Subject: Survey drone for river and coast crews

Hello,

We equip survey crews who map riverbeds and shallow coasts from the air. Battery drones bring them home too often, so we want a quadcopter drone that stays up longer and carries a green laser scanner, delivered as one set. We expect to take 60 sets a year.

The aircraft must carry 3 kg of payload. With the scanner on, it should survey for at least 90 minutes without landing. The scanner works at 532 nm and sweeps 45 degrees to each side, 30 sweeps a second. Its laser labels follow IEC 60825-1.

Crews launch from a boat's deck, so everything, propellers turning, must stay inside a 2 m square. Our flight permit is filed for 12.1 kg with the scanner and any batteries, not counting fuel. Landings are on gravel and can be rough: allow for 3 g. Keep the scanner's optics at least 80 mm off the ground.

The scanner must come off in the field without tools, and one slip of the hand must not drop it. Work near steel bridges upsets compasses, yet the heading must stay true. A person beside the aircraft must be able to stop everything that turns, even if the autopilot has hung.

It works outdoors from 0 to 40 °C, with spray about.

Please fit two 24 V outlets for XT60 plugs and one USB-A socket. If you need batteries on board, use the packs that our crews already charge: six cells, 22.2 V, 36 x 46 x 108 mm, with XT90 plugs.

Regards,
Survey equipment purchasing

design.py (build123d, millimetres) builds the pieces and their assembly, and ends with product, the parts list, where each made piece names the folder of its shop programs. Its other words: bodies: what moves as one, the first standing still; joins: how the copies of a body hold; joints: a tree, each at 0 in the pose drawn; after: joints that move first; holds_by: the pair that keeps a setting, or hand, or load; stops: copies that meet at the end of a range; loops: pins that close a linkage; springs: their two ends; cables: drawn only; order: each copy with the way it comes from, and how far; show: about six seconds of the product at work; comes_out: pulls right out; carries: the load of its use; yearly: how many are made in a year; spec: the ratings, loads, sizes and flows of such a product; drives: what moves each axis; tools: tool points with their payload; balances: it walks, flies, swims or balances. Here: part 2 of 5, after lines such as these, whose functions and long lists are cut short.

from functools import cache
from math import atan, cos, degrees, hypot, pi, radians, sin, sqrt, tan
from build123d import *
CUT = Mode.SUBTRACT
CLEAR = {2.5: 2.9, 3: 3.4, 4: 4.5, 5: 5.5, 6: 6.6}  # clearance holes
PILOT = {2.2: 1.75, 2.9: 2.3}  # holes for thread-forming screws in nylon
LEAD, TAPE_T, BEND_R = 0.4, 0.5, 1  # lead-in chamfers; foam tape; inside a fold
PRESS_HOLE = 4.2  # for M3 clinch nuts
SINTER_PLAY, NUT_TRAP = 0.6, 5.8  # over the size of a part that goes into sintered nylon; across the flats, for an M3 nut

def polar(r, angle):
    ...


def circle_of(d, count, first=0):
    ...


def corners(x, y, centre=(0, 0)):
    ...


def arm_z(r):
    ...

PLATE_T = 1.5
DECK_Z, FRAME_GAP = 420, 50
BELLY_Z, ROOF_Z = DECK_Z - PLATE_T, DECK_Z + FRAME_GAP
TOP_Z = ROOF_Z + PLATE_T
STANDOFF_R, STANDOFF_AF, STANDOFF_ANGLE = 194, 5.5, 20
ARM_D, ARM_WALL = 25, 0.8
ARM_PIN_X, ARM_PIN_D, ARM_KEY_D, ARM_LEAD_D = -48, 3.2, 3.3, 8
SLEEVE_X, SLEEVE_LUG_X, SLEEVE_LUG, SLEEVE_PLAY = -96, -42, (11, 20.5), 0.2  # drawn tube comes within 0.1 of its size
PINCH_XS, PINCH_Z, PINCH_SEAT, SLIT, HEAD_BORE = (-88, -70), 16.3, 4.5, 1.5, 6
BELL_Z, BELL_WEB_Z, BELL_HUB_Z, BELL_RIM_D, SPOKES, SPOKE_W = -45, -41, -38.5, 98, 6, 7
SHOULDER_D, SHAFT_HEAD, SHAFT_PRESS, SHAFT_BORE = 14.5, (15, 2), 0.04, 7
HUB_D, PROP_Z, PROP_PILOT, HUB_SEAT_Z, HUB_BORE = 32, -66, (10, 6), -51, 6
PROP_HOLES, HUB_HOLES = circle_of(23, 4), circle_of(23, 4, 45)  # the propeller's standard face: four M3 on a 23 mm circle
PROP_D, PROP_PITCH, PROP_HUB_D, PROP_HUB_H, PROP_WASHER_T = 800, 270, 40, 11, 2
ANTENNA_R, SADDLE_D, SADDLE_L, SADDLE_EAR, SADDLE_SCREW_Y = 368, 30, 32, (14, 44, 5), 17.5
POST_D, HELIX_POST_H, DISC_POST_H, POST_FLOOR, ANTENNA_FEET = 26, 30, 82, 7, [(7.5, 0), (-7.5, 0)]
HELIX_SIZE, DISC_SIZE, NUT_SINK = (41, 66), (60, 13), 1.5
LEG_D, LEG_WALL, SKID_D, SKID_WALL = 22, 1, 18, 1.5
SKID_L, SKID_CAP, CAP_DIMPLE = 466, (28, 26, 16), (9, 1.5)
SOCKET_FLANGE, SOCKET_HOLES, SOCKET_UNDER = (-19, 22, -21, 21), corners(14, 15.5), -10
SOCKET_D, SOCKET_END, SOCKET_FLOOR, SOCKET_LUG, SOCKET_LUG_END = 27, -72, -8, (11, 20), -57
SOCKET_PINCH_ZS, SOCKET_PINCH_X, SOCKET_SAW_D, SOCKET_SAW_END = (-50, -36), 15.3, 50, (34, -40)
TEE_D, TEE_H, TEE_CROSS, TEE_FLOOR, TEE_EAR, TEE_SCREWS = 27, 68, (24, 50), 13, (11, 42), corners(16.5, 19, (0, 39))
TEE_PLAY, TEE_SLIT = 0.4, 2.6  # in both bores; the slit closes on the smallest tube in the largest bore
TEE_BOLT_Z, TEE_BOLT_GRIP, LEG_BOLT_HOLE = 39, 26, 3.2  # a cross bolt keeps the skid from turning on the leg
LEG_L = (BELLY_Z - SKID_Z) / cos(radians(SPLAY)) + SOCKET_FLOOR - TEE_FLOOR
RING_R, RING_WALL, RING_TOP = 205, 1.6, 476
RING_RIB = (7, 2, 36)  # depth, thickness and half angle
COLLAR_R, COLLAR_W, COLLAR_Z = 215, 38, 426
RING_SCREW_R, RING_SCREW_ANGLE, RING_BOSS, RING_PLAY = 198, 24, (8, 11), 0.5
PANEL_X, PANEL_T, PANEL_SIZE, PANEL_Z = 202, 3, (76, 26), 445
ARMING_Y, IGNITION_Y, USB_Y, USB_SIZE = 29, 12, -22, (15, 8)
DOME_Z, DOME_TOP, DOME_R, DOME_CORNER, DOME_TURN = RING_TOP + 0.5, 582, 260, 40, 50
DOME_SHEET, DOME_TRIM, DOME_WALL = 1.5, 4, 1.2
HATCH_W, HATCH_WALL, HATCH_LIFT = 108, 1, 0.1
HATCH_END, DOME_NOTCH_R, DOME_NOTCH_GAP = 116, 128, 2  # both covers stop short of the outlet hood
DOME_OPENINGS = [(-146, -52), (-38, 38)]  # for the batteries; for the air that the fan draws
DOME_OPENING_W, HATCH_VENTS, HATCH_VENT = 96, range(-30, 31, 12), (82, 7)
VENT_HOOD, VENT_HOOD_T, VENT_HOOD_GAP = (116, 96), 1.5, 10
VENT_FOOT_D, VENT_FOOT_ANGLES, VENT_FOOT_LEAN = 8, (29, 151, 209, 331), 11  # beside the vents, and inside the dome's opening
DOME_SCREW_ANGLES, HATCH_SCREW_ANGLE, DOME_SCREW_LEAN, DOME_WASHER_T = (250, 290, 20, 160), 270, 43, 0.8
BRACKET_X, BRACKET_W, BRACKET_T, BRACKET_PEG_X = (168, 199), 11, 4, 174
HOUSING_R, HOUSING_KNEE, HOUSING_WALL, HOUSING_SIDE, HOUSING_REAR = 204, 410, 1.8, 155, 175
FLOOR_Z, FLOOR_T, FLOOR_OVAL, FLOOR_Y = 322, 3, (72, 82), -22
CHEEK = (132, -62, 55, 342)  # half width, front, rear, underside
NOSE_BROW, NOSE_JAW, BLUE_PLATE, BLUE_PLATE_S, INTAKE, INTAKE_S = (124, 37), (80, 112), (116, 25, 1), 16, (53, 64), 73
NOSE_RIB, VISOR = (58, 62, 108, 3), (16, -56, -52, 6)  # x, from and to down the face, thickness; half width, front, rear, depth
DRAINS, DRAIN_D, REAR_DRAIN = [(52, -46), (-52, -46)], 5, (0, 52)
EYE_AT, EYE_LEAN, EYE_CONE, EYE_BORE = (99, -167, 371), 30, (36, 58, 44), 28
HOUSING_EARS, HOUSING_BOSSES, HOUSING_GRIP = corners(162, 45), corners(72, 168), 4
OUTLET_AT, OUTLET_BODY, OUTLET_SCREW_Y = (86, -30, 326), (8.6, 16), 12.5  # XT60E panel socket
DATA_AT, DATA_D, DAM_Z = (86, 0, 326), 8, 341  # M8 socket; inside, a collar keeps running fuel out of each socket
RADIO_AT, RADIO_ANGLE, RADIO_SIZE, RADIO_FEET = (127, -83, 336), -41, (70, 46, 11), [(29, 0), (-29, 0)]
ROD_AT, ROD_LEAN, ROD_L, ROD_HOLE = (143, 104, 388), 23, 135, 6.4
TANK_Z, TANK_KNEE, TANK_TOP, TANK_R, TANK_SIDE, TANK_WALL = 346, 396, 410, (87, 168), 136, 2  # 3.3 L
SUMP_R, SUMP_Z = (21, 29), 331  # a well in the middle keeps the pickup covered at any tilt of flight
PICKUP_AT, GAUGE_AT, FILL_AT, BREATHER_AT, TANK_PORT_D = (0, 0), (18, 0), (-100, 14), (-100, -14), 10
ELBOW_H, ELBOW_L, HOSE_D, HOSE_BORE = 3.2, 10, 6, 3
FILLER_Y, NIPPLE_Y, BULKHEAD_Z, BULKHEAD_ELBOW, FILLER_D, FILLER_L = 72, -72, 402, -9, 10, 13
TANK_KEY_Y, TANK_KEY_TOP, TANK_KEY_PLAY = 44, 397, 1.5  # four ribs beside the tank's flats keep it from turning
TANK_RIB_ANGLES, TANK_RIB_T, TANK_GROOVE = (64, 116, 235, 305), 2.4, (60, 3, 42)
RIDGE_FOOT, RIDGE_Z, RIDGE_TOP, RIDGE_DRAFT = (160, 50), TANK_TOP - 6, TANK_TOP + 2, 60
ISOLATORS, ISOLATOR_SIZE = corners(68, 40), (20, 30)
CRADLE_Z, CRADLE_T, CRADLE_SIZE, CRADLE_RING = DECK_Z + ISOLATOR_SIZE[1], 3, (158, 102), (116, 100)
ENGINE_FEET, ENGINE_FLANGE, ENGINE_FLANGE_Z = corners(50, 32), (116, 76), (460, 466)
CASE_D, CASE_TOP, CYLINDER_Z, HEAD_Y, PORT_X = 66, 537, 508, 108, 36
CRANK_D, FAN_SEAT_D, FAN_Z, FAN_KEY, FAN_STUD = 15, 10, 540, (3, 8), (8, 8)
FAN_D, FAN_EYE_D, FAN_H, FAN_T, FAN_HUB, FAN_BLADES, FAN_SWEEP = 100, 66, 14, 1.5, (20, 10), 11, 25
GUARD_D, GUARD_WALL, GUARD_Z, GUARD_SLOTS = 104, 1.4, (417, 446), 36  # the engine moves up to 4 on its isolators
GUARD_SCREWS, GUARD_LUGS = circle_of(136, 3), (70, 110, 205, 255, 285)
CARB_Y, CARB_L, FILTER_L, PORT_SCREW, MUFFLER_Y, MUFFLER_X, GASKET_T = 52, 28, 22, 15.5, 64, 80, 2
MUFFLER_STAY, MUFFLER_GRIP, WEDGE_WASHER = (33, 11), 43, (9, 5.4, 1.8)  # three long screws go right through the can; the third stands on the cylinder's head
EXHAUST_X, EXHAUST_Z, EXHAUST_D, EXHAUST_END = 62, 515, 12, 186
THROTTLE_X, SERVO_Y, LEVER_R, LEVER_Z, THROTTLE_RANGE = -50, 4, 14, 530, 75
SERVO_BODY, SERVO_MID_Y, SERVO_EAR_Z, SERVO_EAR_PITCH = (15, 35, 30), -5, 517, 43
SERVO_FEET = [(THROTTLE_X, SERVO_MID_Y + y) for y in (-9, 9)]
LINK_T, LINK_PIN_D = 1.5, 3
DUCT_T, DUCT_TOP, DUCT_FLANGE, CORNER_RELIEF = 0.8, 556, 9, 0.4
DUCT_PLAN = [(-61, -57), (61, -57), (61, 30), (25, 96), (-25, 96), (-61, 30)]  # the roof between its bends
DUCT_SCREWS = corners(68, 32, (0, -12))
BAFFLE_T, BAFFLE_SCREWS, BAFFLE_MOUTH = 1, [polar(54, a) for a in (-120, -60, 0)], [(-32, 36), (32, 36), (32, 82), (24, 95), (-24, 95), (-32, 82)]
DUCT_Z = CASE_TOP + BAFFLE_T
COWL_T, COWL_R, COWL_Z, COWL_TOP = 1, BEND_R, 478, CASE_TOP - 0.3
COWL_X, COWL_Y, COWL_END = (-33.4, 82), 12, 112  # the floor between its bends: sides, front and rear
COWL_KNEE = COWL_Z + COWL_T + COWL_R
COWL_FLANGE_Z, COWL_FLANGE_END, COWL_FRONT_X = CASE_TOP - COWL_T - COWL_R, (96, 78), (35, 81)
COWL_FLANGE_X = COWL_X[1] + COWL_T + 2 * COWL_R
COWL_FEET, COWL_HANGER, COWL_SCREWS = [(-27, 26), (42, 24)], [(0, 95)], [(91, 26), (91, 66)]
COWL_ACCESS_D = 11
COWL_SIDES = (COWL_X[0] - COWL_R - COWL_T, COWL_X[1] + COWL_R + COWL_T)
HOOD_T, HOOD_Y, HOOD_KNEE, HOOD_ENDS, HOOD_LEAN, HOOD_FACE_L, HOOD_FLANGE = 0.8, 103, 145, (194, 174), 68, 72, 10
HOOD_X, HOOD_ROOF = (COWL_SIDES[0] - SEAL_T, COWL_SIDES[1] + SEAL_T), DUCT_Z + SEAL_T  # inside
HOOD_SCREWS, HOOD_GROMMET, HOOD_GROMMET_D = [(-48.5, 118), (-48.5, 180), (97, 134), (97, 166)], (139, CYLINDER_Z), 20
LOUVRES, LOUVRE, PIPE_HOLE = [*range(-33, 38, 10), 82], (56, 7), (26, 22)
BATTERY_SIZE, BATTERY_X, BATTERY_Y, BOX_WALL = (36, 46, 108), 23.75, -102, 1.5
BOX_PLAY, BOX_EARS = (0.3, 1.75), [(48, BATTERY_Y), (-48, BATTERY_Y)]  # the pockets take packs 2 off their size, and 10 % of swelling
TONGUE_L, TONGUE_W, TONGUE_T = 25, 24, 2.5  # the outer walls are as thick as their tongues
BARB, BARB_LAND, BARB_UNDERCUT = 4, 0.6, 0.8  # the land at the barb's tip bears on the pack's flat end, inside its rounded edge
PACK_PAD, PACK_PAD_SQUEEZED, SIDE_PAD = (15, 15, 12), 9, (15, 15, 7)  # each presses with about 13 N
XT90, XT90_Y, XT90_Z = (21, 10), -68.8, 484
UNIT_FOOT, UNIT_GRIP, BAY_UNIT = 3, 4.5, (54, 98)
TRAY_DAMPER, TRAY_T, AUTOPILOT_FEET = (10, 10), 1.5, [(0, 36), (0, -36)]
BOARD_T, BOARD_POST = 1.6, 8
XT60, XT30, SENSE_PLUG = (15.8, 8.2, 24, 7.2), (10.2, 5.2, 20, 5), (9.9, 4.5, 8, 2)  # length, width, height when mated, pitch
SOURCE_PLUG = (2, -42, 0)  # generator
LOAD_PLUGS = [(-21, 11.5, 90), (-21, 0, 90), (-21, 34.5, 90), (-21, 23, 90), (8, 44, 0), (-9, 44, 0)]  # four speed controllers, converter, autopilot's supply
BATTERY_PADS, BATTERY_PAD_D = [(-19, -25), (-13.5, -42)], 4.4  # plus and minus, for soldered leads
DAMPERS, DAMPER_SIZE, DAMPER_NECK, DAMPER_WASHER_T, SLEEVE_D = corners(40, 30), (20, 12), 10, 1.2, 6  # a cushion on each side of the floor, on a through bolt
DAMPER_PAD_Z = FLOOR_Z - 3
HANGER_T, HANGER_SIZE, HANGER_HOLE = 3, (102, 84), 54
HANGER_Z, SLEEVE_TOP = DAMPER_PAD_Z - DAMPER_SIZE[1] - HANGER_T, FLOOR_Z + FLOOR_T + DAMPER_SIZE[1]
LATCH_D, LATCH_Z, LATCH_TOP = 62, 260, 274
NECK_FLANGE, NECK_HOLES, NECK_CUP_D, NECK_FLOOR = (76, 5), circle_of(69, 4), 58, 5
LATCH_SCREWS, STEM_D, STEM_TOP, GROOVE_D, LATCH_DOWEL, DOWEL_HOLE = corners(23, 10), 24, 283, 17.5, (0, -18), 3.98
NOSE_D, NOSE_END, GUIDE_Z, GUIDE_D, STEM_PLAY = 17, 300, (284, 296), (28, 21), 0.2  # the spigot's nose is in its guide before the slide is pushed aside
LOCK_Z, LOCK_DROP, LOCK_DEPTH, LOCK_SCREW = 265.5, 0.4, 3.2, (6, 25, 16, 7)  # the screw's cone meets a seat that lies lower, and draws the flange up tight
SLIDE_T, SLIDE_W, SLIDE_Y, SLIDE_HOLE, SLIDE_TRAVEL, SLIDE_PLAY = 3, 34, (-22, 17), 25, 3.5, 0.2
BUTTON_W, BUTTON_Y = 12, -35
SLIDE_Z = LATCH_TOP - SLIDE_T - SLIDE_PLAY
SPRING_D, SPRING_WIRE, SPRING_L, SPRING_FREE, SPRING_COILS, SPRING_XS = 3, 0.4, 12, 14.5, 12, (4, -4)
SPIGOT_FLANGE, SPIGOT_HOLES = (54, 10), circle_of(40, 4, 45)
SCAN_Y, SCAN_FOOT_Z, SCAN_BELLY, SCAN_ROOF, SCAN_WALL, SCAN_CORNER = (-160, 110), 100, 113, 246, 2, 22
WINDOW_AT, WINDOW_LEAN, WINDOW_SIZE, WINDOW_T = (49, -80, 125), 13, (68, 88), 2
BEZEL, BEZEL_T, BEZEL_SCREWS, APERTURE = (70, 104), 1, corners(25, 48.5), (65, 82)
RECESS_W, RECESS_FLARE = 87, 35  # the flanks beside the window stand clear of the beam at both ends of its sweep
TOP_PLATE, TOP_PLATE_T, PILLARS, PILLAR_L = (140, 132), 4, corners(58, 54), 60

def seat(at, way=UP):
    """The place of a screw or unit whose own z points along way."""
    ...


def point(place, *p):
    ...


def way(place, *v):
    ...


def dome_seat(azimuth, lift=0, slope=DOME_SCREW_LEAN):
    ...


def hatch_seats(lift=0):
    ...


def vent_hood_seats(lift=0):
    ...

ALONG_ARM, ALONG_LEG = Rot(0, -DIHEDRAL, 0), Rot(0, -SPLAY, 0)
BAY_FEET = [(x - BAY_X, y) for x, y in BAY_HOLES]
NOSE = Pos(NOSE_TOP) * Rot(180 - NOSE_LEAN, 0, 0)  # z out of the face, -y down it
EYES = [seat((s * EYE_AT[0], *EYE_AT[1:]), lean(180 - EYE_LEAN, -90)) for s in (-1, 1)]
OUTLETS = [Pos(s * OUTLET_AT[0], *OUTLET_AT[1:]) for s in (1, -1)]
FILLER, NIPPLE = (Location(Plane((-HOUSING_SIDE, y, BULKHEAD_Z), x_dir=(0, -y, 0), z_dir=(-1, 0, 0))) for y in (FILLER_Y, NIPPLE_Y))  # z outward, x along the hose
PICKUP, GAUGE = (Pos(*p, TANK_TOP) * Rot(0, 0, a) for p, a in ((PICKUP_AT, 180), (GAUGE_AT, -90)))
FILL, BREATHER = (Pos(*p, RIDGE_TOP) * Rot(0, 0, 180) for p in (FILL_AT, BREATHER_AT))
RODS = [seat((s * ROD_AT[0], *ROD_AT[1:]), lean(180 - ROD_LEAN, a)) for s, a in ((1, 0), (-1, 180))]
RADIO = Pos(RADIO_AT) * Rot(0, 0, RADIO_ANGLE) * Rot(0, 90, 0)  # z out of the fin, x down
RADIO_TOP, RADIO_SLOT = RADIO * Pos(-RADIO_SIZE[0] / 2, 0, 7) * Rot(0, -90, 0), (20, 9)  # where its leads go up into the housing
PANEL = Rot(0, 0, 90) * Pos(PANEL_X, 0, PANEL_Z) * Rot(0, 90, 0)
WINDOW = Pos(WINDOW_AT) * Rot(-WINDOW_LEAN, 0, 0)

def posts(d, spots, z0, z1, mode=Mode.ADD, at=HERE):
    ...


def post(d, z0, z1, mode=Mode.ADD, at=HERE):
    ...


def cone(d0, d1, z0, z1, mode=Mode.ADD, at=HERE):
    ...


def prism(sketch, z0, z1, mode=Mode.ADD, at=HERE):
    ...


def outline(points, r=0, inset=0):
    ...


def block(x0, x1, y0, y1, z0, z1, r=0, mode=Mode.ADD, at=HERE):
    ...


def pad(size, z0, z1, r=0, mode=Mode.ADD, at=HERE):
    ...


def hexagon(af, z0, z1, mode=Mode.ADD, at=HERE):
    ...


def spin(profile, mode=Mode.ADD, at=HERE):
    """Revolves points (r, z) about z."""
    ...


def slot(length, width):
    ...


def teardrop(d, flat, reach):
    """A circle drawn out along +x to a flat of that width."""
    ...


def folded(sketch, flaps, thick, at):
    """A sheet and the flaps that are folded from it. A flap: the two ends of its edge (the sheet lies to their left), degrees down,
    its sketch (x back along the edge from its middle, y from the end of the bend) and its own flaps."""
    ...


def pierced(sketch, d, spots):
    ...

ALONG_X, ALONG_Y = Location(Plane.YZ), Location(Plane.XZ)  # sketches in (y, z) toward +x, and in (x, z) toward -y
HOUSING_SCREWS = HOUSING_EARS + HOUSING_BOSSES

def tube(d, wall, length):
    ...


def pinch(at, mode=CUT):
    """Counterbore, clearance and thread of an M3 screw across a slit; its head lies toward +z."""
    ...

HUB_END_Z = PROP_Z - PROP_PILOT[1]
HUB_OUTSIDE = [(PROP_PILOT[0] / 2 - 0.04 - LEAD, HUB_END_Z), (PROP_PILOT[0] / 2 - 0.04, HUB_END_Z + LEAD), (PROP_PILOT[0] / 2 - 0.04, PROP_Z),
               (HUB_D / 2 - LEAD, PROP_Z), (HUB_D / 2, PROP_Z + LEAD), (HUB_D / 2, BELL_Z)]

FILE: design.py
HUB_INSIDE = [(HUB_BORE / 2, HUB_END_Z), (HUB_BORE / 2, PROP_Z + 3), (SHAFT_HEAD[0] / 2, PROP_Z + 3), (SHAFT_HEAD[0] / 2, BELL_Z - LEAD), (SHAFT_HEAD[0] / 2 + LEAD, BELL_Z)]
HUB_TAP_DEPTH = 9


def make_propeller_hub():
    with BuildPart() as p:
        spin(HUB_OUTSIDE + HUB_INSIDE[::-1])
        posts(CLEAR[3], HUB_HOLES, PROP_Z, BELL_Z, CUT)
        posts(HEAD_BORE, HUB_HOLES, PROP_Z, HUB_SEAT_Z, CUT)
        posts(3, PROP_HOLES, PROP_Z, PROP_Z + HUB_TAP_DEPTH, CUT)
    return p.part


def make_propeller_washer():
    with BuildPart() as p:
        post(HUB_D, 0, PROP_WASHER_T)
        posts(CLEAR[3], PROP_HOLES, 0, PROP_WASHER_T, CUT)
        post(PROP_PILOT[0], 0, PROP_WASHER_T, CUT)
    return p.part


# ==== Antenna mounts
SADDLE_SCREWS = [(0, SADDLE_SCREW_Y), (0, -SADDLE_SCREW_Y)]
SADDLE_EAR_Z = 0.5 + SADDLE_EAR[2]


def saddle(height):
    with BuildPart() as p:
        post(SADDLE_D, -SADDLE_L / 2, SADDLE_L / 2, at=ALONG_ARM * ALONG_X)
        pad(SADDLE_EAR, 0, SADDLE_EAR_Z, 4, at=ALONG_ARM)
        post(POST_D, 0, height)
        pad((60, 60), -20, 0.5, mode=CUT, at=ALONG_ARM)
        post(ARM_D, -SADDLE_L, SADDLE_L, CUT, ALONG_ARM * ALONG_X)
        posts(CLEAR[3], SADDLE_SCREWS, 0, SADDLE_EAR_Z, CUT, ALONG_ARM)
        for x, y in SADDLE_SCREWS:
            hexagon(NUT_TRAP, SADDLE_EAR_Z - NUT_SINK, SADDLE_EAR_Z + 6, CUT, ALONG_ARM * Pos(x, y))
        prism(slot(POST_D - 4, 11), 0, height - POST_FLOOR, CUT)
        posts(CLEAR[3], ANTENNA_FEET, 0, height, CUT)
        post(ARM_LEAD_D, 0, height, CUT)
    return p.part


def make_helix_saddle():
    return saddle(HELIX_POST_H)


def make_disc_saddle():
    return saddle(DISC_POST_H)


def make_saddle_cap():
    with BuildPart() as p:
        post(SADDLE_D, -SADDLE_L / 2, SADDLE_L / 2, at=ALONG_X)
        pad(SADDLE_EAR, -SADDLE_EAR_Z, 0, 4)
        pad((60, 60), -0.5, 20, mode=CUT)
        post(ARM_D, -SADDLE_L, SADDLE_L, CUT, ALONG_X)
        posts(CLEAR[3], SADDLE_SCREWS, -SADDLE_EAR_Z, 0, CUT)
    return p.part


# ==== Landing gear
SOCKET_PINCHES = [ALONG_LEG * seat((SOCKET_PINCH_X, 0, z), (0, 1, 0)) for z in SOCKET_PINCH_ZS]


def make_leg_socket():
    with BuildPart() as p:
        block(*SOCKET_FLANGE, -20, 0, 4)
        pad((80, 80), -40, SOCKET_UNDER, mode=CUT, at=ALONG_LEG)
        prism(teardrop(SOCKET_D, *SOCKET_LUG), SOCKET_LUG_END, SOCKET_UNDER, at=ALONG_LEG)
        post(SOCKET_D, SOCKET_END, SOCKET_LUG_END, at=ALONG_LEG)
        bore = LEG_D + SLEEVE_PLAY
        post(bore, SOCKET_END, SOCKET_FLOOR, CUT, ALONG_LEG)
        cone(bore + 2 * LEAD, bore, SOCKET_END, SOCKET_END + LEAD, CUT, ALONG_LEG)
        posts(3, SOCKET_HOLES, -20, 0, CUT)
        for at in SOCKET_PINCHES:
            pinch(at)
        saw = ALONG_LEG * ALONG_Y * Pos(SOCKET_SAW_END[0], SOCKET_SAW_END[1] - 50) * Rot(0, 0, 90)
        prism(slot(100 + SOCKET_SAW_D, SOCKET_SAW_D), -SLIT / 2, SLIT / 2, CUT, saw)
    return p.part


def make_leg():
    with BuildPart() as p:
        post(LEG_D, 0, LEG_L)
        post(LEG_D - 2 * LEG_WALL, 0, LEG_L, CUT)
        posts(LEG_BOLT_HOLE, [(0, TEE_BOLT_Z - TEE_FLOOR)], -LEG_D, LEG_D, CUT, ALONG_X)
    return p.part


def make_skid():
    return tube(SKID_D, SKID_WALL, SKID_L)


def make_t_fitting():
    with BuildPart() as p:
        spin([(0, 0), (TEE_CROSS[0] / 2 - 1, 0), (TEE_CROSS[0] / 2 - 1, 8), (TEE_D / 2, 16), (TEE_D / 2, TEE_H - 1), (TEE_D / 2 - 1, TEE_H), (0, TEE_H)])
        post(TEE_CROSS[0], -TEE_CROSS[1] / 2, TEE_CROSS[1] / 2, at=ALONG_Y)
        block(-TEE_EAR[1] / 2, TEE_EAR[1] / 2, 4, TEE_H - 4, -TEE_EAR[0] / 2, TEE_EAR[0] / 2, 4, at=ALONG_X)
        skid, leg = SKID_D + TEE_PLAY, LEG_D + TEE_PLAY
        post(skid, -TEE_CROSS[1], TEE_CROSS[1], CUT, ALONG_Y)
        for end in (1, -1):
            cone(skid + 1.2, skid, 0, 0.6, CUT, seat((0, end * TEE_CROSS[1] / 2, 0), (0, -end, 0)))
        post(leg, TEE_FLOOR, TEE_H, CUT)
        cone(leg, leg + 1.2, TEE_H - 0.6, TEE_H, CUT)
        pad((TEE_SLIT, 2 * TEE_CROSS[1]), 0, TEE_H, mode=CUT)
        posts(CLEAR[3], TEE_SCREWS + [(0, TEE_BOLT_Z)], -TEE_D, TEE_D, CUT, ALONG_X)
        for side in (1, -1):
            posts(7, [(0, TEE_BOLT_Z)], side * TEE_BOLT_GRIP / 2, side * TEE_D, CUT, ALONG_X)
        for y, z in TEE_SCREWS:
            hexagon(NUT_TRAP, -TEE_D, NUT_SINK - TEE_EAR[0] / 2, CUT, ALONG_X * Pos(y, z) * Rot(0, 0, 90))
    return p.part


# ==== Waist ring, dome and hatch
def ring_segment(panel):
    """A quarter of the waist between two arms, centred on +x, with half a collar at each end."""
    with BuildPart() as p:
        post(2 * RING_R, DECK_Z, RING_TOP)
        for a in (-45, 45):
            block(RING_R - 10, COLLAR_R, -COLLAR_W / 2, COLLAR_W / 2, COLLAR_Z, RING_TOP, 4, at=Rot(0, 0, a))
        post(2 * (RING_R - RING_WALL), DECK_Z, RING_TOP, CUT)
        with BuildPart():
            for z in (DECK_Z, PANEL_Z - RING_RIB[1] / 2, ROOF_Z - RING_RIB[1] - RING_PLAY)[::1 + panel]:
                post(2 * RING_R - 1, z, z + RING_RIB[1])
            post(2 * (RING_R - RING_RIB[0]), DECK_Z, ROOF_Z, CUT)
            prism(outline([(0, 0), polar(300, -RING_RIB[2]), polar(300, RING_RIB[2])]), DECK_Z, ROOF_Z, Mode.INTERSECT)
        prism(outline([(0.3, 0), (300.3, -300), (300.3, 300)]), DECK_Z, RING_TOP, Mode.INTERSECT)
        for a in (-45, 45):
            post(ARM_D + SINTER_PLAY, -30, 30, CUT, Rot(0, 0, a) * Pos(RING_R, 0, arm_z(RING_R)) * ALONG_ARM * ALONG_X)
        for a in (-RING_SCREW_ANGLE, RING_SCREW_ANGLE):
            boss, reach = Rot(0, 0, a) * Pos(RING_SCREW_R, 0), RING_R - RING_SCREW_R - 1
            prism(teardrop(RING_BOSS[0], 10, reach), DECK_Z, DECK_Z + RING_BOSS[1], at=boss)
            block(1.5, reach, -1, 1, DECK_Z, ROOF_Z - RING_PLAY, at=boss)
            post(PILOT[2.9], DECK_Z, DECK_Z + RING_BOSS[1] - 1.5, CUT, boss)
        if panel:  # arming button, ignition switch and USB outlet
            face = Rot(0, 0, -90) * PANEL
            pad((PANEL_SIZE[1] + 4, PANEL_SIZE[0] + 4), -PANEL_T, 0, 5, at=face)
            with BuildPart(mode=Mode.PRIVATE) as frame:
                pad((PANEL_SIZE[1] + 4, PANEL_SIZE[0] + 4), 0, 4, 5, at=face)
                post(2 * RING_R - 1, DECK_Z, RING_TOP, Mode.INTERSECT)
            add(frame.part)
            pad(PANEL_SIZE[::-1], 0, 6, 3, CUT, face)
            posts(6 + SINTER_PLAY, [(0, ARMING_Y), (0, IGNITION_Y)], -5, 1, CUT, face)
            pad((USB_SIZE[1] + SINTER_PLAY, USB_SIZE[0] + SINTER_PLAY), -5, 1, mode=CUT, at=face * Pos(0, USB_Y))
    return p.part


def make_waist_segment():
    return ring_segment(False)


def make_switch_segment():
    return ring_segment(True)


def dome_solid(lift, foot=DOME_Z):
    """All under the dome's outer face, raised by lift: a crown and a tighter shoulder, and below the rim the same slope."""
    crown = Vector(0, DOME_TOP - DOME_R)
    shoulder = crown + Vector(polar(DOME_R - DOME_CORNER, 90 - DOME_TURN))
    r = DOME_CORNER + lift
    rim = Vector(shoulder.X + sqrt(r**2 - (DOME_Z - shoulder.Y) ** 2), DOME_Z)
    knee = shoulder + Vector(polar(r, 90 - DOME_TURN))
    with BuildPart() as p:
        with BuildSketch(Plane.XZ):
            with BuildLine():
                RadiusArc((0, DOME_TOP + lift), knee, DOME_R + lift)
                RadiusArc(knee, rim, r)
                skirt = [(rim.X + (DOME_Z - foot) / 4, foot)] if foot < DOME_Z else []
                Polyline(rim, *skirt, (0, foot), (0, DOME_TOP + lift))
            make_face()
        revolve(axis=Axis.Z)
    return p.part


def dome_openings():
    w, margin = DOME_OPENING_W / 2, HOOD_T + DOME_NOTCH_GAP
    x0, x1, y0 = HOOD_X[0] - margin, HOOD_X[1] + margin, HOOD_Y - DOME_NOTCH_GAP - 2
    with BuildSketch() as notch:
        Polygon((x0, y0), (x1, y0), (x1, RING_R + 12), (x0, RING_R + 12), align=None)
        Circle(DOME_NOTCH_R, mode=CUT)
        fillet(notch.vertices(), 4)
    return [outline([(-w, y0), (w, y0), (w, y1), (-w, y1)], 8) for y0, y1 in DOME_OPENINGS] + [notch.sketch]


def hatch_vents():
    return [Pos(0, y) * slot(*HATCH_VENT) for y in HATCH_VENTS]


def make_dome():
    with BuildPart() as p:
        add(dome_solid(0))
        add(dome_solid(-DOME_WALL), mode=CUT)
        for opening in dome_openings():
            prism(opening, DOME_Z, DOME_TOP, CUT)
        for at in [dome_seat(a) for a in DOME_SCREW_ANGLES] + hatch_seats():
            post(4, -5, 5, CUT, at)
    return p.part


def make_hatch():
    with BuildPart() as p:
        add(dome_solid(HATCH_LIFT + HATCH_WALL))
        add(dome_solid(HATCH_LIFT), mode=CUT)
        block(-HATCH_W / 2, HATCH_W / 2, -DOME_R, HATCH_END, DOME_Z, DOME_TOP + 5, mode=Mode.INTERSECT)
        for vent in hatch_vents():
            prism(vent, DOME_Z, DOME_TOP + 5, CUT)
        for at in vent_hood_seats():
            post(CLEAR[3], -5, 5, CUT, at)
        for at in hatch_seats():
            post(4, -5, 5, CUT, at)
    return p.part


def make_vent_hood():
    """It keeps falling drops out of the hatch's vents; the fan draws its air in under the edge."""
    hatch_top = HATCH_LIFT + HATCH_WALL
    with BuildPart() as p:
        add(dome_solid(hatch_top + VENT_HOOD_GAP + VENT_HOOD_T))
        add(dome_solid(hatch_top + VENT_HOOD_GAP), mode=CUT)
        pad(VENT_HOOD, DOME_Z, DOME_TOP + 20, 10, Mode.INTERSECT)
        for at in vent_hood_seats(hatch_top):
            post(VENT_FOOT_D, -1, VENT_HOOD_GAP + 0.5, at=at)
        add(dome_solid(hatch_top), mode=CUT)
        for at in vent_hood_seats(hatch_top):
            post(PILOT[2.9], -1, 9, CUT, at)
    return p.part


BRACKET_PAD = -DOME_WALL - 0.15


def make_dome_bracket():
    face = dome_seat(0, BRACKET_PAD)
    x, _, z = point(face, 0, 0, 0)
    dx, dz = polar(BRACKET_W / 2, -DOME_SCREW_LEAN)
    side = [(BRACKET_X[0], TOP_Z), (BRACKET_X[1], TOP_Z), (BRACKET_X[1], TOP_Z + BRACKET_T), (x + 10, TOP_Z + BRACKET_T), (x + dx, z + dz), (x - dx, z - dz), (x - 12, z - 4)]
    with BuildPart() as p:
        prism(outline(side), -BRACKET_W / 2, BRACKET_W / 2, at=ALONG_Y)
        posts(3, [(BRACKET_PEG_X, 0)], TOP_Z - PLATE_T, TOP_Z)
        posts(CLEAR[3], [(STANDOFF_R, 0)], TOP_Z, TOP_Z + BRACKET_T, CUT)
        post(4, -9, 1, CUT, face)  # M3 heat-set insert
    return p.part


# ==== Lower housing and tank
def housing_body(wall):
    """The housing's outer body, or the room inside a wall."""
    flank, floor = wall * 1.8, FLOOR_T * bool(wall)
    spread = floor * 1.4 - flank
    with BuildPart() as p:
        with BuildSketch(Plane.XY.offset(FLOOR_Z + floor)):
            with Locations((0, FLOOR_Y)):
                Ellipse(FLOOR_OVAL[0] + spread, FLOOR_OVAL[1] + spread)
        with BuildSketch(Plane.XY.offset(HOUSING_KNEE + wall * 0.6)):
            Circle(HOUSING_R - wall * 1.1)
        loft(ruled=True)
        post(2 * (HOUSING_R - wall * 1.1), HOUSING_KNEE + wall * 0.6, BELLY_Z + wall)
        block(wall - HOUSING_SIDE, HOUSING_SIDE - wall, -300, HOUSING_REAR - wall, FLOOR_Z - 1, DECK_Z + 5, mode=Mode.INTERSECT)
        block(wall - CHEEK[0], CHEEK[0] - wall, CHEEK[1] + wall, CHEEK[2] - wall, CHEEK[3] + wall, HOUSING_KNEE - 5, 8 - wall)
        block(wall - NOSE_BROW[0] / 2, NOSE_BROW[0] / 2 - wall, wall - NOSE_BROW[1], -wall, -17 - wall, -wall, 4 - wall, at=NOSE)
        block(wall - NOSE_JAW[0] / 2, NOSE_JAW[0] / 2 - wall, wall - NOSE_JAW[1], -10, -24 - wall, -wall, 4 - wall, at=NOSE)
        for at in EYES:
            cone(EYE_CONE[1] - 2 * wall, EYE_CONE[0] - wall, -EYE_CONE[2], -3 * wall, at=at)
        block(-300, 300, -300, 300, BELLY_Z + wall, DECK_Z + 40, mode=CUT)
    return p.part


def tank_body(wall):
    side = [(SUMP_R[0], SUMP_Z), (SUMP_R[1], TANK_Z), (TANK_R[0], TANK_Z), (TANK_R[1], TANK_KNEE), (TANK_R[1], TANK_TOP)]
    with BuildPart() as p:
        with BuildSketch(Plane.XZ) as s:
            add(outline(side + [(-x, z) for x, z in side[::-1]], 0, wall))
            fillet([v for v in s.vertices() if abs(v.X) > SUMP_R[1] + 5 or v.Y < SUMP_Z + 5], 7.5 - wall)
            fillet([v for v in s.vertices() if abs(abs(v.X) - SUMP_R[1]) < wall + 0.1 and abs(v.Y - TANK_Z - wall) < 0.1], 4.5 + wall)
            split(bisect_by=Plane.YZ)
        revolve(axis=Axis.Z)
        pad((2 * (TANK_SIDE - wall), 400), SUMP_Z - 1, TANK_TOP + 1, mode=Mode.INTERSECT)
        fillet([e for f in p.faces().filter_by(Axis.X) for e in f.edges()], 6.5 - wall)
        for y in (TANK_GROOVE[2], -TANK_GROOVE[2]):
            post(TANK_GROOVE[0] + 2 * wall, -TANK_R[1], TANK_R[1], CUT, Pos(0, y, TANK_TOP + TANK_GROOVE[0] / 2 - TANK_GROOVE[1]) * ALONG_X)
        with BuildSketch(Pos(BREATHER_AT[0], 0, RIDGE_Z)):
            SlotOverall(*[size - 2 * wall / cos(radians(RIDGE_DRAFT)) for size in RIDGE_FOOT], rotation=90)
        extrude(amount=RIDGE_TOP - RIDGE_Z - wall, taper=RIDGE_DRAFT)
        fillet(p.faces().sort_by(Axis.Z)[-1].edges(), 7.5 - wall)
    return p.part


TANK_PORTS = [PICKUP, GAUGE, FILL, BREATHER]


def make_fuel_tank():
    with BuildPart() as p:
        add(tank_body(0))
        add(tank_body(TANK_WALL), mode=CUT)
        for at in TANK_PORTS:
            post(TANK_PORT_D, -5, 0, CUT, at)
    return p.part


INTAKE_DEPTH, ROD_WALL, RADIO_FIN = 6, 3, 3

def make_lower_housing():
    room = housing_body(HOUSING_WALL)
    with BuildPart() as ribs:  # the tank's bed
        for a in TANK_RIB_ANGLES:
            prism(outline([(38, FLOOR_Z), (200, FLOOR_Z), (200, 372), (118, 372), (38, TANK_Z + 2)]), -TANK_RIB_T / 2, TANK_RIB_T / 2, at=Rot(0, 0, a) * ALONG_Y)
        x = TANK_SIDE + TANK_KEY_PLAY
        key = outline([(x, TANK_Z), (HOUSING_SIDE, TANK_Z), (HOUSING_SIDE, TANK_KEY_TOP), (x + 4, TANK_KEY_TOP), (x, TANK_KEY_TOP - 6)])
        for a in (0, 180):
            for y in (TANK_KEY_Y, -TANK_KEY_Y):
                prism(key, y - TANK_RIB_T / 2, y + TANK_RIB_T / 2, at=Rot(0, 0, a) * ALONG_Y)
        add(housing_body(HOUSING_WALL / 2), mode=Mode.INTERSECT)
        add(tank_body(0), mode=CUT)
    with BuildPart() as p:
        add(housing_body(0))
        for at in OUTLETS:
            pad((20, 38), 0, 18, 4, at=at)
        post(21, 0, 18, at=Pos(DATA_AT))
        posts(DAMPER_SIZE[0] + 4, DAMPERS, DAMPER_PAD_Z, FLOOR_Z + 1)
        block(-VISOR[0], VISOR[0], *VISOR[1:3], FLOOR_Z - VISOR[3], FLOOR_Z + 1, 1.5)
        for s in (1, -1):
            x, top, foot, thick = NOSE_RIB
            prism(outline([(-top, -14), (-foot, -2), (-foot, -24), (-top, -24)]), s * x - thick / 2, s * x + thick / 2, at=NOSE * ALONG_X)
        block(-50, 34, -RADIO_SIZE[1] / 2 + 8, RADIO_SIZE[1] / 2 - 8, -RADIO_FIN, 0, 4, at=RADIO)
        posts(7, RADIO_FEET, -7, 0, at=RADIO)
        for at in RODS:
            post(18, -16, 0, at=at)
        add(room, mode=CUT)
        add(ribs.part)
        for at in OUTLETS:
            pad((OUTLET_BODY[0] + 4, OUTLET_BODY[1] + 4), 1, DAM_Z - OUTLET_AT[2], 2, at=at)
        posts(21, [DATA_AT[:2]], DATA_AT[2] + 1, DAM_Z)
        post(DATA_D + SINTER_PLAY, -1, ROD_WALL, CUT, Pos(DATA_AT))
        post(17.5, ROD_WALL, 20, CUT, Pos(DATA_AT))
        for at, d in ((FILLER, FILLER_D), (NIPPLE, HOSE_D)):
            post(d + SINTER_PLAY, -5, 1, CUT, at)
        posts(DRAIN_D, DRAINS + [REAR_DRAIN], FLOOR_Z - 1, FLOOR_Z + FLOOR_T + 1, CUT)
        intake = NOSE * Pos(0, -INTAKE_S)
        pad((INTAKE[0] + 4, INTAKE[1] + 4), -INTAKE_DEPTH - 2, -1, 4, at=intake)
        pad(INTAKE, -INTAKE_DEPTH, 1, 2, CUT, intake)
        for k in range(-3, 4):
            prism(slot(INTAKE[0] - 5, 5.5), -INTAKE_DEPTH - 3, 0, CUT, intake * Pos(0, 8.5 * k))
        for at in EYES:
            post(EYE_BORE + SINTER_PLAY, -20, 1, CUT, at)
        for at in OUTLETS:
            pad((OUTLET_BODY[0] + SINTER_PLAY, OUTLET_BODY[1] + SINTER_PLAY), -1, 20, mode=CUT, at=at)
            posts(PILOT[2.2], [(0, OUTLET_SCREW_Y), (0, -OUTLET_SCREW_Y)], 0, 12, CUT, at)
        for at in RODS:
            post(ROD_HOLE, -ROD_WALL, 1, CUT, at)
            post(14.5, -20, -ROD_WALL, CUT, at)
        pad(RADIO_SIZE, 0, RADIO_SIZE[2], 3, CUT, RADIO)
        posts(PILOT[2.9], RADIO_FEET, -8, 0, CUT, RADIO)
        prism(slot(*RADIO_SLOT), -1, 25, CUT, RADIO_TOP * Rot(0, 0, 90))
        for x, y in HOUSING_EARS:
            prism(teardrop(12, 22, abs(x) - HOUSING_SIDE + 1), BELLY_Z - HOUSING_GRIP, BELLY_Z, at=Pos(x, y) * Rot(0, 0, 180 * (x > 0)))
        posts(11, HOUSING_BOSSES, 392, BELLY_Z)
        posts(6.6, HOUSING_BOSSES, 370, BELLY_Z - HOUSING_GRIP, CUT)
        posts(CLEAR[3], HOUSING_SCREWS, BELLY_Z - HOUSING_GRIP, BELLY_Z, CUT)
        posts(DAMPER_NECK, DAMPERS, DAMPER_PAD_Z, FLOOR_Z + FLOOR_T, CUT)
    return p.part


def make_blue_plate():
    with BuildPart() as p:
        pad(BLUE_PLATE, 0, BLUE_PLATE[2], 1)
    return p.part


# ==== Engine bay
def make_engine_cradle():
    with BuildPart() as p:
        with BuildSketch() as s:
            RectangleRounded(*CRADLE_SIZE, 11)
            Circle(CRADLE_RING[0] / 2)
            Circle(CRADLE_RING[1] / 2, mode=CUT)
            with Locations((68, 0), (-68, 0)):
                RectangleRounded(14, 44, 4.5, mode=CUT)
        extrude(amount=CRADLE_T)
        posts(CLEAR[6], ISOLATORS, 0, CRADLE_T, CUT)
        posts(CLEAR[5], ENGINE_FEET, 0, CRADLE_T, CUT)
    return p.part


def make_generator_guard():
    """A slotted cup that keeps leads and hose off the magnet cup; they are tied to its lugs."""
    r, (z0, z1) = GUARD_D / 2 + GUARD_WALL, GUARD_Z
    with BuildPart() as p:
        spin([(0, z0), (r - 3, z0), (r, z0 + 3), (r, z1), (r - GUARD_WALL, z1), (r - GUARD_WALL, z0 + 3.6), (r - 3.6, z0 + 1.2), (0, z0 + 1.2)])
        for k in range(GUARD_SLOTS):
            if k % (GUARD_SLOTS // len(GUARD_SCREWS)):
                block(r - 3, r + 1, -1.5, 1.5, z0 + 7, z1 - 8, mode=CUT, at=Rot(0, 0, 360 * k / GUARD_SLOTS))
        posts(4, circle_of(88, 24, 7.5) + circle_of(70, 18, 10) + circle_of(52, 12, 15), z0, z0 + 2, CUT)
        posts(18, ENGINE_FEET, z1 - 4, z1, CUT)
        for k, (x, y) in enumerate(GUARD_SCREWS):
            at = Rot(0, 0, 120 * k)
            block(r - 1, hypot(x, y), -3, 3, DECK_Z, DECK_Z + 5, at=at)
            posts(8, [(x, y)], DECK_Z, DECK_Z + 10)
        posts(PILOT[2.9], GUARD_SCREWS, DECK_Z, DECK_Z + 10, CUT)
        for a in GUARD_LUGS:
            block(r - 0.5, r + 4, -1.5, 1.5, z1 - 15, z1 - 4, at=Rot(0, 0, a))
            block(r + 0.3, r + 2.3, -2, 2, z1 - 12, z1 - 7, mode=CUT, at=Rot(0, 0, a))
    return p.part


def cowl_floor():
    with BuildSketch() as s:
        Polygon((COWL_X[0], COWL_Y), (COWL_X[1], COWL_Y), (COWL_X[1], COWL_END), (COWL_X[0], COWL_END), align=None)
        Circle(26, mode=CUT)  # round the crankcase
        with Locations(*COWL_FEET, *COWL_HANGER):
            Circle(CLEAR[3] / 2, mode=CUT)
    return s.sketch


def cowl_left_wall():
    """In (y, z)."""
    with BuildSketch() as s:
        Polygon((COWL_Y, COWL_KNEE), (COWL_END, COWL_KNEE), (COWL_END, COWL_TOP), (COWL_Y, COWL_TOP), align=None)
        with Locations((CARB_Y, CYLINDER_Z)):
            SlotOverall(2 * PORT_SCREW + 14, 25, mode=CUT)
    return s.sketch


PORT_SCREWS = [(-PORT_SCREW, 0), (PORT_SCREW, 0)]
MUFFLER_SCREWS = PORT_SCREWS + [MUFFLER_STAY]


def cowl_right_wall():
    step = COWL_FLANGE_END[1] + 2
    wall = outline([(COWL_Y, COWL_KNEE), (COWL_END, COWL_KNEE), (COWL_END, COWL_TOP), (step, COWL_TOP), (step, COWL_FLANGE_Z), (COWL_Y, COWL_FLANGE_Z)])
    return pierced(wall, COWL_ACCESS_D, [(MUFFLER_Y + y, CYLINDER_Z + z) for y, z in MUFFLER_SCREWS])


def cowl_bend(at, z0, z1):
    with BuildSketch() as s:
        Circle(COWL_R + COWL_T)
        Circle(COWL_R, mode=CUT)
        Rectangle(5, 5, align=Align.MIN, mode=Mode.INTERSECT)
    return extrude(at * Pos(0, 0, z0) * s.sketch, z1 - z0, dir=way(at, 0, 0, 1))


def make_engine_cowl():
    """A folded tray round cylinder and muffler: it screens them from tank and electronics, and leads their hot air aft into the outlet hood."""
    (x0, x1), (flange_x, flange_y), wall = COWL_X, COWL_FLANGE_END, COWL_R + COWL_T
    floor, left, right = cowl_floor(), cowl_left_wall(), cowl_right_wall()
    with BuildPart() as p:
        prism(floor, COWL_Z, COWL_Z + COWL_T)
        cowl_bend(Pos(x0, 0, COWL_KNEE) * ALONG_Y * Rot(0, 0, 180), -COWL_END, -COWL_Y)
        prism(left, x0 - wall, x0 - COWL_R, at=ALONG_X)
        cowl_bend(Pos(x1, 0, COWL_KNEE) * ALONG_Y * Rot(0, 0, -90), -COWL_END, -COWL_Y)
        prism(right, x1 + COWL_R, x1 + wall, at=ALONG_X)
        cowl_bend(Pos(COWL_FLANGE_X, 0, COWL_FLANGE_Z) * ALONG_Y * Rot(0, 0, 90), -flange_y, -COWL_Y)
        block(COWL_FLANGE_X, flange_x, COWL_Y, flange_y, CASE_TOP - COWL_T, CASE_TOP)
        cowl_bend(Pos(0, COWL_Y, COWL_KNEE) * ALONG_X * Rot(0, 0, 180), *COWL_FRONT_X)
        block(*COWL_FRONT_X, COWL_Y - wall, COWL_Y - COWL_R, COWL_KNEE, COWL_TOP)
        posts(PRESS_HOLE, COWL_SCREWS, COWL_FLANGE_Z, CASE_TOP, CUT)
    return p.part


KEYWAY_R = FAN_SEAT_D / 2 + 1.4  # DIN 6885


def fan_blade():
    length = (FAN_D - FAN_EYE_D) / 2 + 0.5
    return Pos((FAN_D + FAN_EYE_D) / 4, 0) * Rot(0, 0, -FAN_SWEEP) * slot(length, FAN_T)


def make_cooling_fan():
    blade = fan_blade()
    with BuildPart() as p:
        post(FAN_D, 0, FAN_T)
        post(FAN_HUB[0], 0, FAN_HUB[1])
        for k in range(FAN_BLADES):
            prism(blade, FAN_T, FAN_H, at=Rot(0, 0, 360 * k / FAN_BLADES))
        post(FAN_SEAT_D, 0, FAN_H, CUT)
        block(0, KEYWAY_R, -FAN_KEY[0] / 2, FAN_KEY[0] / 2, 0, FAN_H, mode=CUT)
    return p.part


def strip(width, depth):
    return outline(corners(width / 2, depth / 2, (0, depth / 2)))


def duct_sheet():
    """Roof, walls and place of the fan's housing; the two side walls stand on flanges."""
    under, flaps = DUCT_TOP - DUCT_T, []
    for a, b in zip(DUCT_PLAN, DUCT_PLAN[1:] + DUCT_PLAN[:1]):
        relief = (Vector(b) - Vector(a)).normalized() * CORNER_RELIEF
        a, b = tuple(Vector(a) + relief)[:2], tuple(Vector(b) - relief)[:2]
        width, drop = hypot(b[0] - a[0], b[1] - a[1]), under - BEND_R - DUCT_Z
        if a[0] == b[0]:
            drop -= DUCT_T + BEND_R
            root = abs(a[0]) + 2 * BEND_R + DUCT_T
            holes = [((y - (a[1] + b[1]) / 2) * (-1 if x > 0 else 1), abs(x) - root) for x, y in DUCT_SCREWS if x * a[0] > 0]
            flange = ((width / 2, drop), (-width / 2, drop), -90, pierced(strip(width, DUCT_FLANGE), CLEAR[4], holes), [])
            flaps.append((a, b, 90, strip(width, drop), [flange]))
        else:
            flaps.append((a, b, 90, strip(width, drop - 0.3), []))
    return pierced(outline(DUCT_PLAN), FAN_EYE_D, [(0, 0)]), flaps, DUCT_T, Pos(0, 0, under)


def make_cooling_duct():
    """A folded housing round the fan, which leads its air aft and down through the cylinder's fins."""
    sheet = duct_sheet()
    with BuildPart() as p:
        folded(*sheet)
    return p.part


def make_fan_baffle():
    """The duct's floor and the cowl's roof, open over the cylinder."""
    (x, y), (left, right), wide, front = COWL_FLANGE_END, COWL_SIDES, DUCT_PLAN[1][0] + 13, DUCT_PLAN[1][1] - 4
    plan = [(-wide, front), (wide, front), (wide, 0), (x, COWL_Y), (x, y), (right, y + 6), (right, COWL_END), (left, COWL_END), (left, 88), (-wide, 26)]
    with BuildPart() as p:
        prism(outline(plan, 3), 0, BAFFLE_T)
        prism(outline(BAFFLE_MOUTH, 4), 0, BAFFLE_T, CUT)
        post(CASE_D / 2, 0, BAFFLE_T, CUT)
        posts(CLEAR[3], BAFFLE_SCREWS, 0, BAFFLE_T, CUT)
        posts(PRESS_HOLE, DUCT_SCREWS, 0, BAFFLE_T, CUT)
        posts(CLEAR[4], COWL_SCREWS, 0, BAFFLE_T, CUT)  # wide for the bends' tolerance
    return p.part


def hood_sheet():
    """Roof, walls with their flanges, louvred face and place of the outlet hood."""
    x0, x1, middle = HOOD_X[0] + BEND_R, HOOD_X[1] - BEND_R, (HOOD_Y + HOOD_KNEE) / 2
    top = HOOD_ROOF - BEND_R
    drop, flaps = top - TOP_Z - HOOD_T - BEND_R, []
    for side, x, end, shoulder in ((1, x0, HOOD_ENDS[0], [(172, 518)]), (-1, x1, HOOD_ENDS[1], [])):
        edge = [(HOOD_Y, top), (HOOD_KNEE, top), *shoulder, (end, 493), (end, top - drop), (HOOD_Y, top - drop)]
        wall = outline([(side * (y - middle), top - z) for y, z in edge][::side])
        if side > 0:
            wall = pierced(wall, HOOD_GROMMET_D, [(HOOD_GROMMET[0] - middle, top - HOOD_GROMMET[1])])
        root = x - side * (2 * BEND_R + HOOD_T)
        holes = [(side * (v - (HOOD_Y + end) / 2), side * (root - u)) for u, v in HOOD_SCREWS if u * x > 0]
        foot = [(side * (y - middle), drop) for y in (end, HOOD_Y)][::side]
        flange = (*foot, -90, pierced(strip(end - HOOD_Y, HOOD_FLANGE), CLEAR[4], holes), [])
        flaps.append((*[(x, y) for y in (HOOD_KNEE, HOOD_Y)][::side], 90, wall, [flange]))
    pipe = (top + BEND_R * cos(radians(HOOD_LEAN)) - EXHAUST_Z) / sin(radians(HOOD_LEAN))
    with BuildSketch() as face:
        add(strip(x1 - x0, HOOD_FACE_L))
        with Locations(*[(x - (x0 + x1) / 2, HOOD_FACE_L / 2) for x in LOUVRES]):
            SlotOverall(*LOUVRE, rotation=90, mode=CUT)
        with Locations((EXHAUST_X - (x0 + x1) / 2, pipe)):
            SlotOverall(*PIPE_HOLE, rotation=90, mode=CUT)
    flaps.append(((x1, HOOD_KNEE), (x0, HOOD_KNEE), HOOD_LEAN, face.sketch, []))
    return outline([(x0, HOOD_Y), (x1, HOOD_Y), (x1, HOOD_KNEE), (x0, HOOD_KNEE)]), flaps, HOOD_T, Pos(0, 0, HOOD_ROOF)


def make_outlet_hood():
    """It takes the hot air and the tail pipe from the cowl out through the dome, so that neither touches a plastic cover."""
    sheet = hood_sheet()
    with BuildPart() as p:
        folded(*sheet)
    return p.part


SERVO_EARS = [(THROTTLE_X, SERVO_MID_Y + s * SERVO_EAR_PITCH / 2) for s in (-1, 1)]
SERVO_BASE_T, SERVO_FOOT_H, SERVO_COUNTERBORE = 4, 27, 6.5


def make_servo_bracket():
    """Two short posts on a solid foot, stiff enough when warm not to swing with the engine."""
    at, z0 = Pos(THROTTLE_X, SERVO_MID_Y), ENGINE_FLANGE_Z[1]
    with BuildPart() as p:
        pad((SERVO_BODY[0], SERVO_EAR_PITCH + 7), z0, SERVO_EAR_Z, 2, at=at)
        pad((SERVO_BODY[0], SERVO_BODY[1] + SINTER_PLAY), z0 + SERVO_FOOT_H, SERVO_EAR_Z, mode=CUT, at=at)
        posts(CLEAR[3], SERVO_FEET, z0, z0 + SERVO_BASE_T, CUT)
        posts(SERVO_COUNTERBORE, SERVO_FEET, z0 + SERVO_BASE_T, z0 + SERVO_FOOT_H, CUT)
        posts(PILOT[2.2], SERVO_EARS, SERVO_EAR_Z - 8, SERVO_EAR_Z, CUT)
    return p.part


LINK_L = CARB_Y - SERVO_Y


def make_throttle_link():
    with BuildPart() as p:
        prism(slot(LINK_L + 8, 8), 0, LINK_T)
        posts(LINK_PIN_D + 0.2, [(LINK_L / 2, 0), (-LINK_L / 2, 0)], 0, LINK_T, CUT)
    return p.part


BOX_EAR_T = 4
POCKET_Z = DECK_Z + BOX_WALL
BATTERY_Z = POCKET_Z + PACK_PAD_SQUEEZED
POCKET_X, POCKET_L = (BOX_WALL / 2, BATTERY_X + BATTERY_SIZE[0] / 2 + BOX_PLAY[0]), BATTERY_SIZE[1] + 2 * BOX_PLAY[1]
BOX_SIDE = POCKET_X[1] + TONGUE_T
BATTERY_TOP = BATTERY_Z + BATTERY_SIZE[2]
BOX_RIM = BATTERY_TOP - TONGUE_L


def make_battery_box():
    """Two upright pockets; a tongue in each outer wall snaps over its pack. One foam pad lifts the pack against it, another holds the pack to that wall."""
    wall_x, barb = POCKET_X[1], POCKET_X[1] - BOX_PLAY[0] - BARB
    tongue = [(wall_x, BOX_RIM - 1), (BOX_SIDE, BOX_RIM - 1), (BOX_SIDE, BATTERY_TOP + 9), (wall_x + 0.3, BATTERY_TOP + 9), (barb, BATTERY_TOP + 1.2), (barb, BATTERY_TOP),
              (barb + BARB_LAND, BATTERY_TOP), (wall_x, BATTERY_TOP + BARB_UNDERCUT)]
    with BuildPart() as p:
        pad((2 * BOX_SIDE, POCKET_L + 2 * BOX_WALL), DECK_Z, BOX_RIM, 3, at=Pos(0, BATTERY_Y))
        for x, y in BOX_EARS:
            prism(teardrop(9, 18, 5.5), DECK_Z, DECK_Z + BOX_EAR_T, at=Pos(x, y) * Rot(0, 0, 180 * (x > 0)))
        for s in (1, -1):
            at = Pos(0, BATTERY_Y) * Rot(0, 0, 90 - 90 * s)
            socket = Pos(s * BATTERY_X, XT90_Y)
            pad((XT90[0] + 4, XT90[1] + 4.4), XT90_Z - 2, XT90_Z + 12, 1, at=socket)
            pad((XT90[0] + SINTER_PLAY, XT90[1] + SINTER_PLAY), XT90_Z, XT90_Z + 12, mode=CUT, at=socket)
            pad((XT90[0] - 3, XT90[1] - 3), XT90_Z - 2, XT90_Z, 2, CUT, socket)
            block(*POCKET_X, -POCKET_L / 2, POCKET_L / 2, POCKET_Z, BOX_RIM, 1.5, CUT, at)
            block(s * BATTERY_X - 12, s * BATTERY_X + 12, DECK_Z + 10, XT90_Z - 8, -BATTERY_Y - 30, -BATTERY_Y + 30, 6, CUT, ALONG_Y)
            prism(outline(tongue), -TONGUE_W / 2, TONGUE_W / 2, at=at * ALONG_Y)
        posts(CLEAR[3], BOX_EARS, DECK_Z, DECK_Z + BOX_EAR_T, CUT)
    return p.part


def make_autopilot_tray():
    with BuildPart() as p:
        pad((BAY_UNIT[0] + 2, BAY_UNIT[1]), 0, TRAY_T, 5)
        pad((36, 56), 0, TRAY_T, 6, CUT)
        posts(CLEAR[3], BAY_FEET, 0, TRAY_T, CUT)
        posts(PRESS_HOLE, AUTOPILOT_FEET, 0, TRAY_T, CUT)
    return p.part


def poles(size):
    """Plus and minus pin of a connector."""
    return [(size[3] / 2, 0), (-size[3] / 2, 0)]


def make_distribution_board():
    with BuildPart() as p:
        pad(BAY_UNIT, 0, BOARD_T, 2)
        posts(3.2, BAY_FEET, 0, BOARD_T, CUT)
        posts(BATTERY_PAD_D, BATTERY_PADS, 0, BOARD_T, CUT)
        for size, hole, plugs in ((XT60, 4.5, [SOURCE_PLUG]), (XT30, 2.7, LOAD_PLUGS)):
            for x, y, angle in plugs:
                posts(hole, poles(size), 0, BOARD_T, CUT, Pos(x, y) * Rot(0, 0, angle))
    return p.part


# ==== Payload latch
def make_latch_hanger():
    with BuildPart() as p:
        pad(HANGER_SIZE, 0, HANGER_T, 9)
        post(HANGER_HOLE, 0, HANGER_T, CUT)
        posts(CLEAR[4], DAMPERS, 0, HANGER_T, CUT)
        posts(CLEAR[3], NECK_HOLES, 0, HANGER_T, CUT)
    return p.part


STEM_BORE, GUIDE_BORE = STEM_D + STEM_PLAY, NOSE_D + STEM_PLAY
NECK_OUTSIDE = [(LATCH_D / 2 - 1, LATCH_TOP), (LATCH_D / 2, LATCH_TOP + 1), (LATCH_D / 2, HANGER_Z - NECK_FLANGE[1]), (NECK_FLANGE[0] / 2, HANGER_Z - NECK_FLANGE[1]), (NECK_FLANGE[0] / 2, HANGER_Z)]
NECK_INSIDE = [(STEM_D / 2 + 0.5, LATCH_TOP), (STEM_D / 2 + 0.5, LATCH_TOP + 3), (GUIDE_BORE / 2, GUIDE_Z[0]), (GUIDE_BORE / 2, GUIDE_Z[1])]
NECK_CUP = [(GUIDE_D[1] / 2, GUIDE_Z[1]), (GUIDE_D[1] / 2, GUIDE_Z[0]), (GUIDE_D[0] / 2, GUIDE_Z[0]), (GUIDE_D[0] / 2, LATCH_TOP + NECK_FLOOR),
            (NECK_CUP_D / 2, LATCH_TOP + NECK_FLOOR), (NECK_CUP_D / 2, HANGER_Z)]


def make_latch_neck():
    with BuildPart() as p:
        spin(NECK_OUTSIDE + (NECK_INSIDE + NECK_CUP)[::-1])
        posts(CLEAR[3], LATCH_SCREWS, LATCH_TOP, LATCH_TOP + NECK_FLOOR, CUT)
        posts(3, NECK_HOLES, HANGER_Z - NECK_FLANGE[1], HANGER_Z, CUT)
    return p.part


LATCH_OUTSIDE = [(LATCH_D / 2 - 2, LATCH_Z), (LATCH_D / 2, LATCH_Z + 2), (LATCH_D / 2, LATCH_TOP)]
LATCH_INSIDE = [(STEM_BORE / 2 + 1, LATCH_Z), (STEM_BORE / 2, LATCH_Z + 1), (STEM_BORE / 2, LATCH_TOP)]


def latch_channel():
    with BuildSketch() as s:
        add(outline(corners(SLIDE_W / 2 + SLIDE_PLAY, (SLIDE_Y[1] + SLIDE_TRAVEL - SLIDE_Y[0]) / 2, (0, (SLIDE_Y[1] + SLIDE_TRAVEL + SLIDE_Y[0]) / 2)), 2))
        with Locations((0, BUTTON_Y)):
            Rectangle(BUTTON_W + 2 * SLIDE_PLAY + 1, 40)
        with Locations(*[(x, SLIDE_Y[1] + SPRING_L / 2) for x in SPRING_XS]):
            RectangleRounded(SPRING_D + 0.6, SPRING_L, 1)
    return s.sketch


def make_latch_body():
    with BuildPart() as p:
        spin(LATCH_OUTSIDE + LATCH_INSIDE[::-1])
        prism(latch_channel(), SLIDE_Z, LATCH_TOP, CUT)
        posts(3, LATCH_SCREWS, LATCH_Z, LATCH_TOP, CUT)
        posts(4.2, [LATCH_DOWEL], LATCH_Z, LATCH_TOP, CUT)
        posts(LOCK_SCREW[0], [(0, LOCK_Z)], 0, LATCH_D, CUT, ALONG_X)
    return p.part


def make_latch_slide():
    with BuildPart() as p:
        block(-SLIDE_W / 2, SLIDE_W / 2, *SLIDE_Y, 0, SLIDE_T, 2.5)
        block(-BUTTON_W / 2, BUTTON_W / 2, BUTTON_Y, 0, 0, SLIDE_T, 2.5)
        posts(SLIDE_HOLE, [(0, -SLIDE_TRAVEL)], 0, SLIDE_T, CUT)
    return p.part


def make_latch_spring():
    return tube(SPRING_D, SPRING_WIRE, SPRING_L)


SPIGOT_Z = SCAN_ROOF + TOP_PLATE_T
SPIGOT_FACE = SPIGOT_Z + SPIGOT_FLANGE[1]
GROOVE_Z = (SLIDE_Z - 0.3, SLIDE_Z + SLIDE_T + 0.3)  # the slide snaps in before the flange seats
SPIGOT_OUTSIDE = [(SPIGOT_FLANGE[0] / 2, SPIGOT_Z), (SPIGOT_FLANGE[0] / 2, SPIGOT_FACE - 1), (SPIGOT_FLANGE[0] / 2 - 1, SPIGOT_FACE), (STEM_D / 2, SPIGOT_FACE),
                  (STEM_D / 2, STEM_TOP - 7), (NOSE_D / 2, STEM_TOP), (NOSE_D / 2, NOSE_END - 2), (NOSE_D / 2 - 1.2, NOSE_END)]
SPIGOT_BORE, LOCK_SEAT = 12, seat((STEM_D / 2 - LOCK_DEPTH, 0, LOCK_Z - LOCK_DROP), (1, 0, 0))


def make_scanner_spigot():
    with BuildPart() as p:
        spin([(SPIGOT_BORE / 2, SPIGOT_Z), *SPIGOT_OUTSIDE, (SPIGOT_BORE / 2, NOSE_END)])
        spin([(0, 0), (4, 4), (0, 4)], CUT, LOCK_SEAT)
        spin([(GROOVE_D / 2, GROOVE_Z[0]), (STEM_D, GROOVE_Z[0]), (STEM_D, GROOVE_Z[1]), (GROOVE_D / 2, GROOVE_Z[1])], CUT)
        posts(4, SPIGOT_HOLES, SPIGOT_Z, SPIGOT_FACE, CUT)
        posts(DOWEL_HOLE, [LATCH_DOWEL], SPIGOT_Z, SPIGOT_FACE, CUT)
    return p.part


# ==== Scanner
def window_recess(wall):
    flare = radians(RECESS_FLARE)
    half_w, half_l = BEZEL[0] / 2 + 1 + wall / cos(flare), BEZEL[1] / 2 + 1 + wall
    mouth, roof = RECESS_W / 2 + wall, wall and wall + WINDOW_T
    rows = [(-40, mouth), ((half_w - mouth) / tan(flare), mouth), (roof, half_w - roof * tan(flare))]
    loft([WINDOW * Pos(0, 0, z) * outline(corners(w, half_l), 3 + wall) for z, w in rows], ruled=True, mode=CUT)
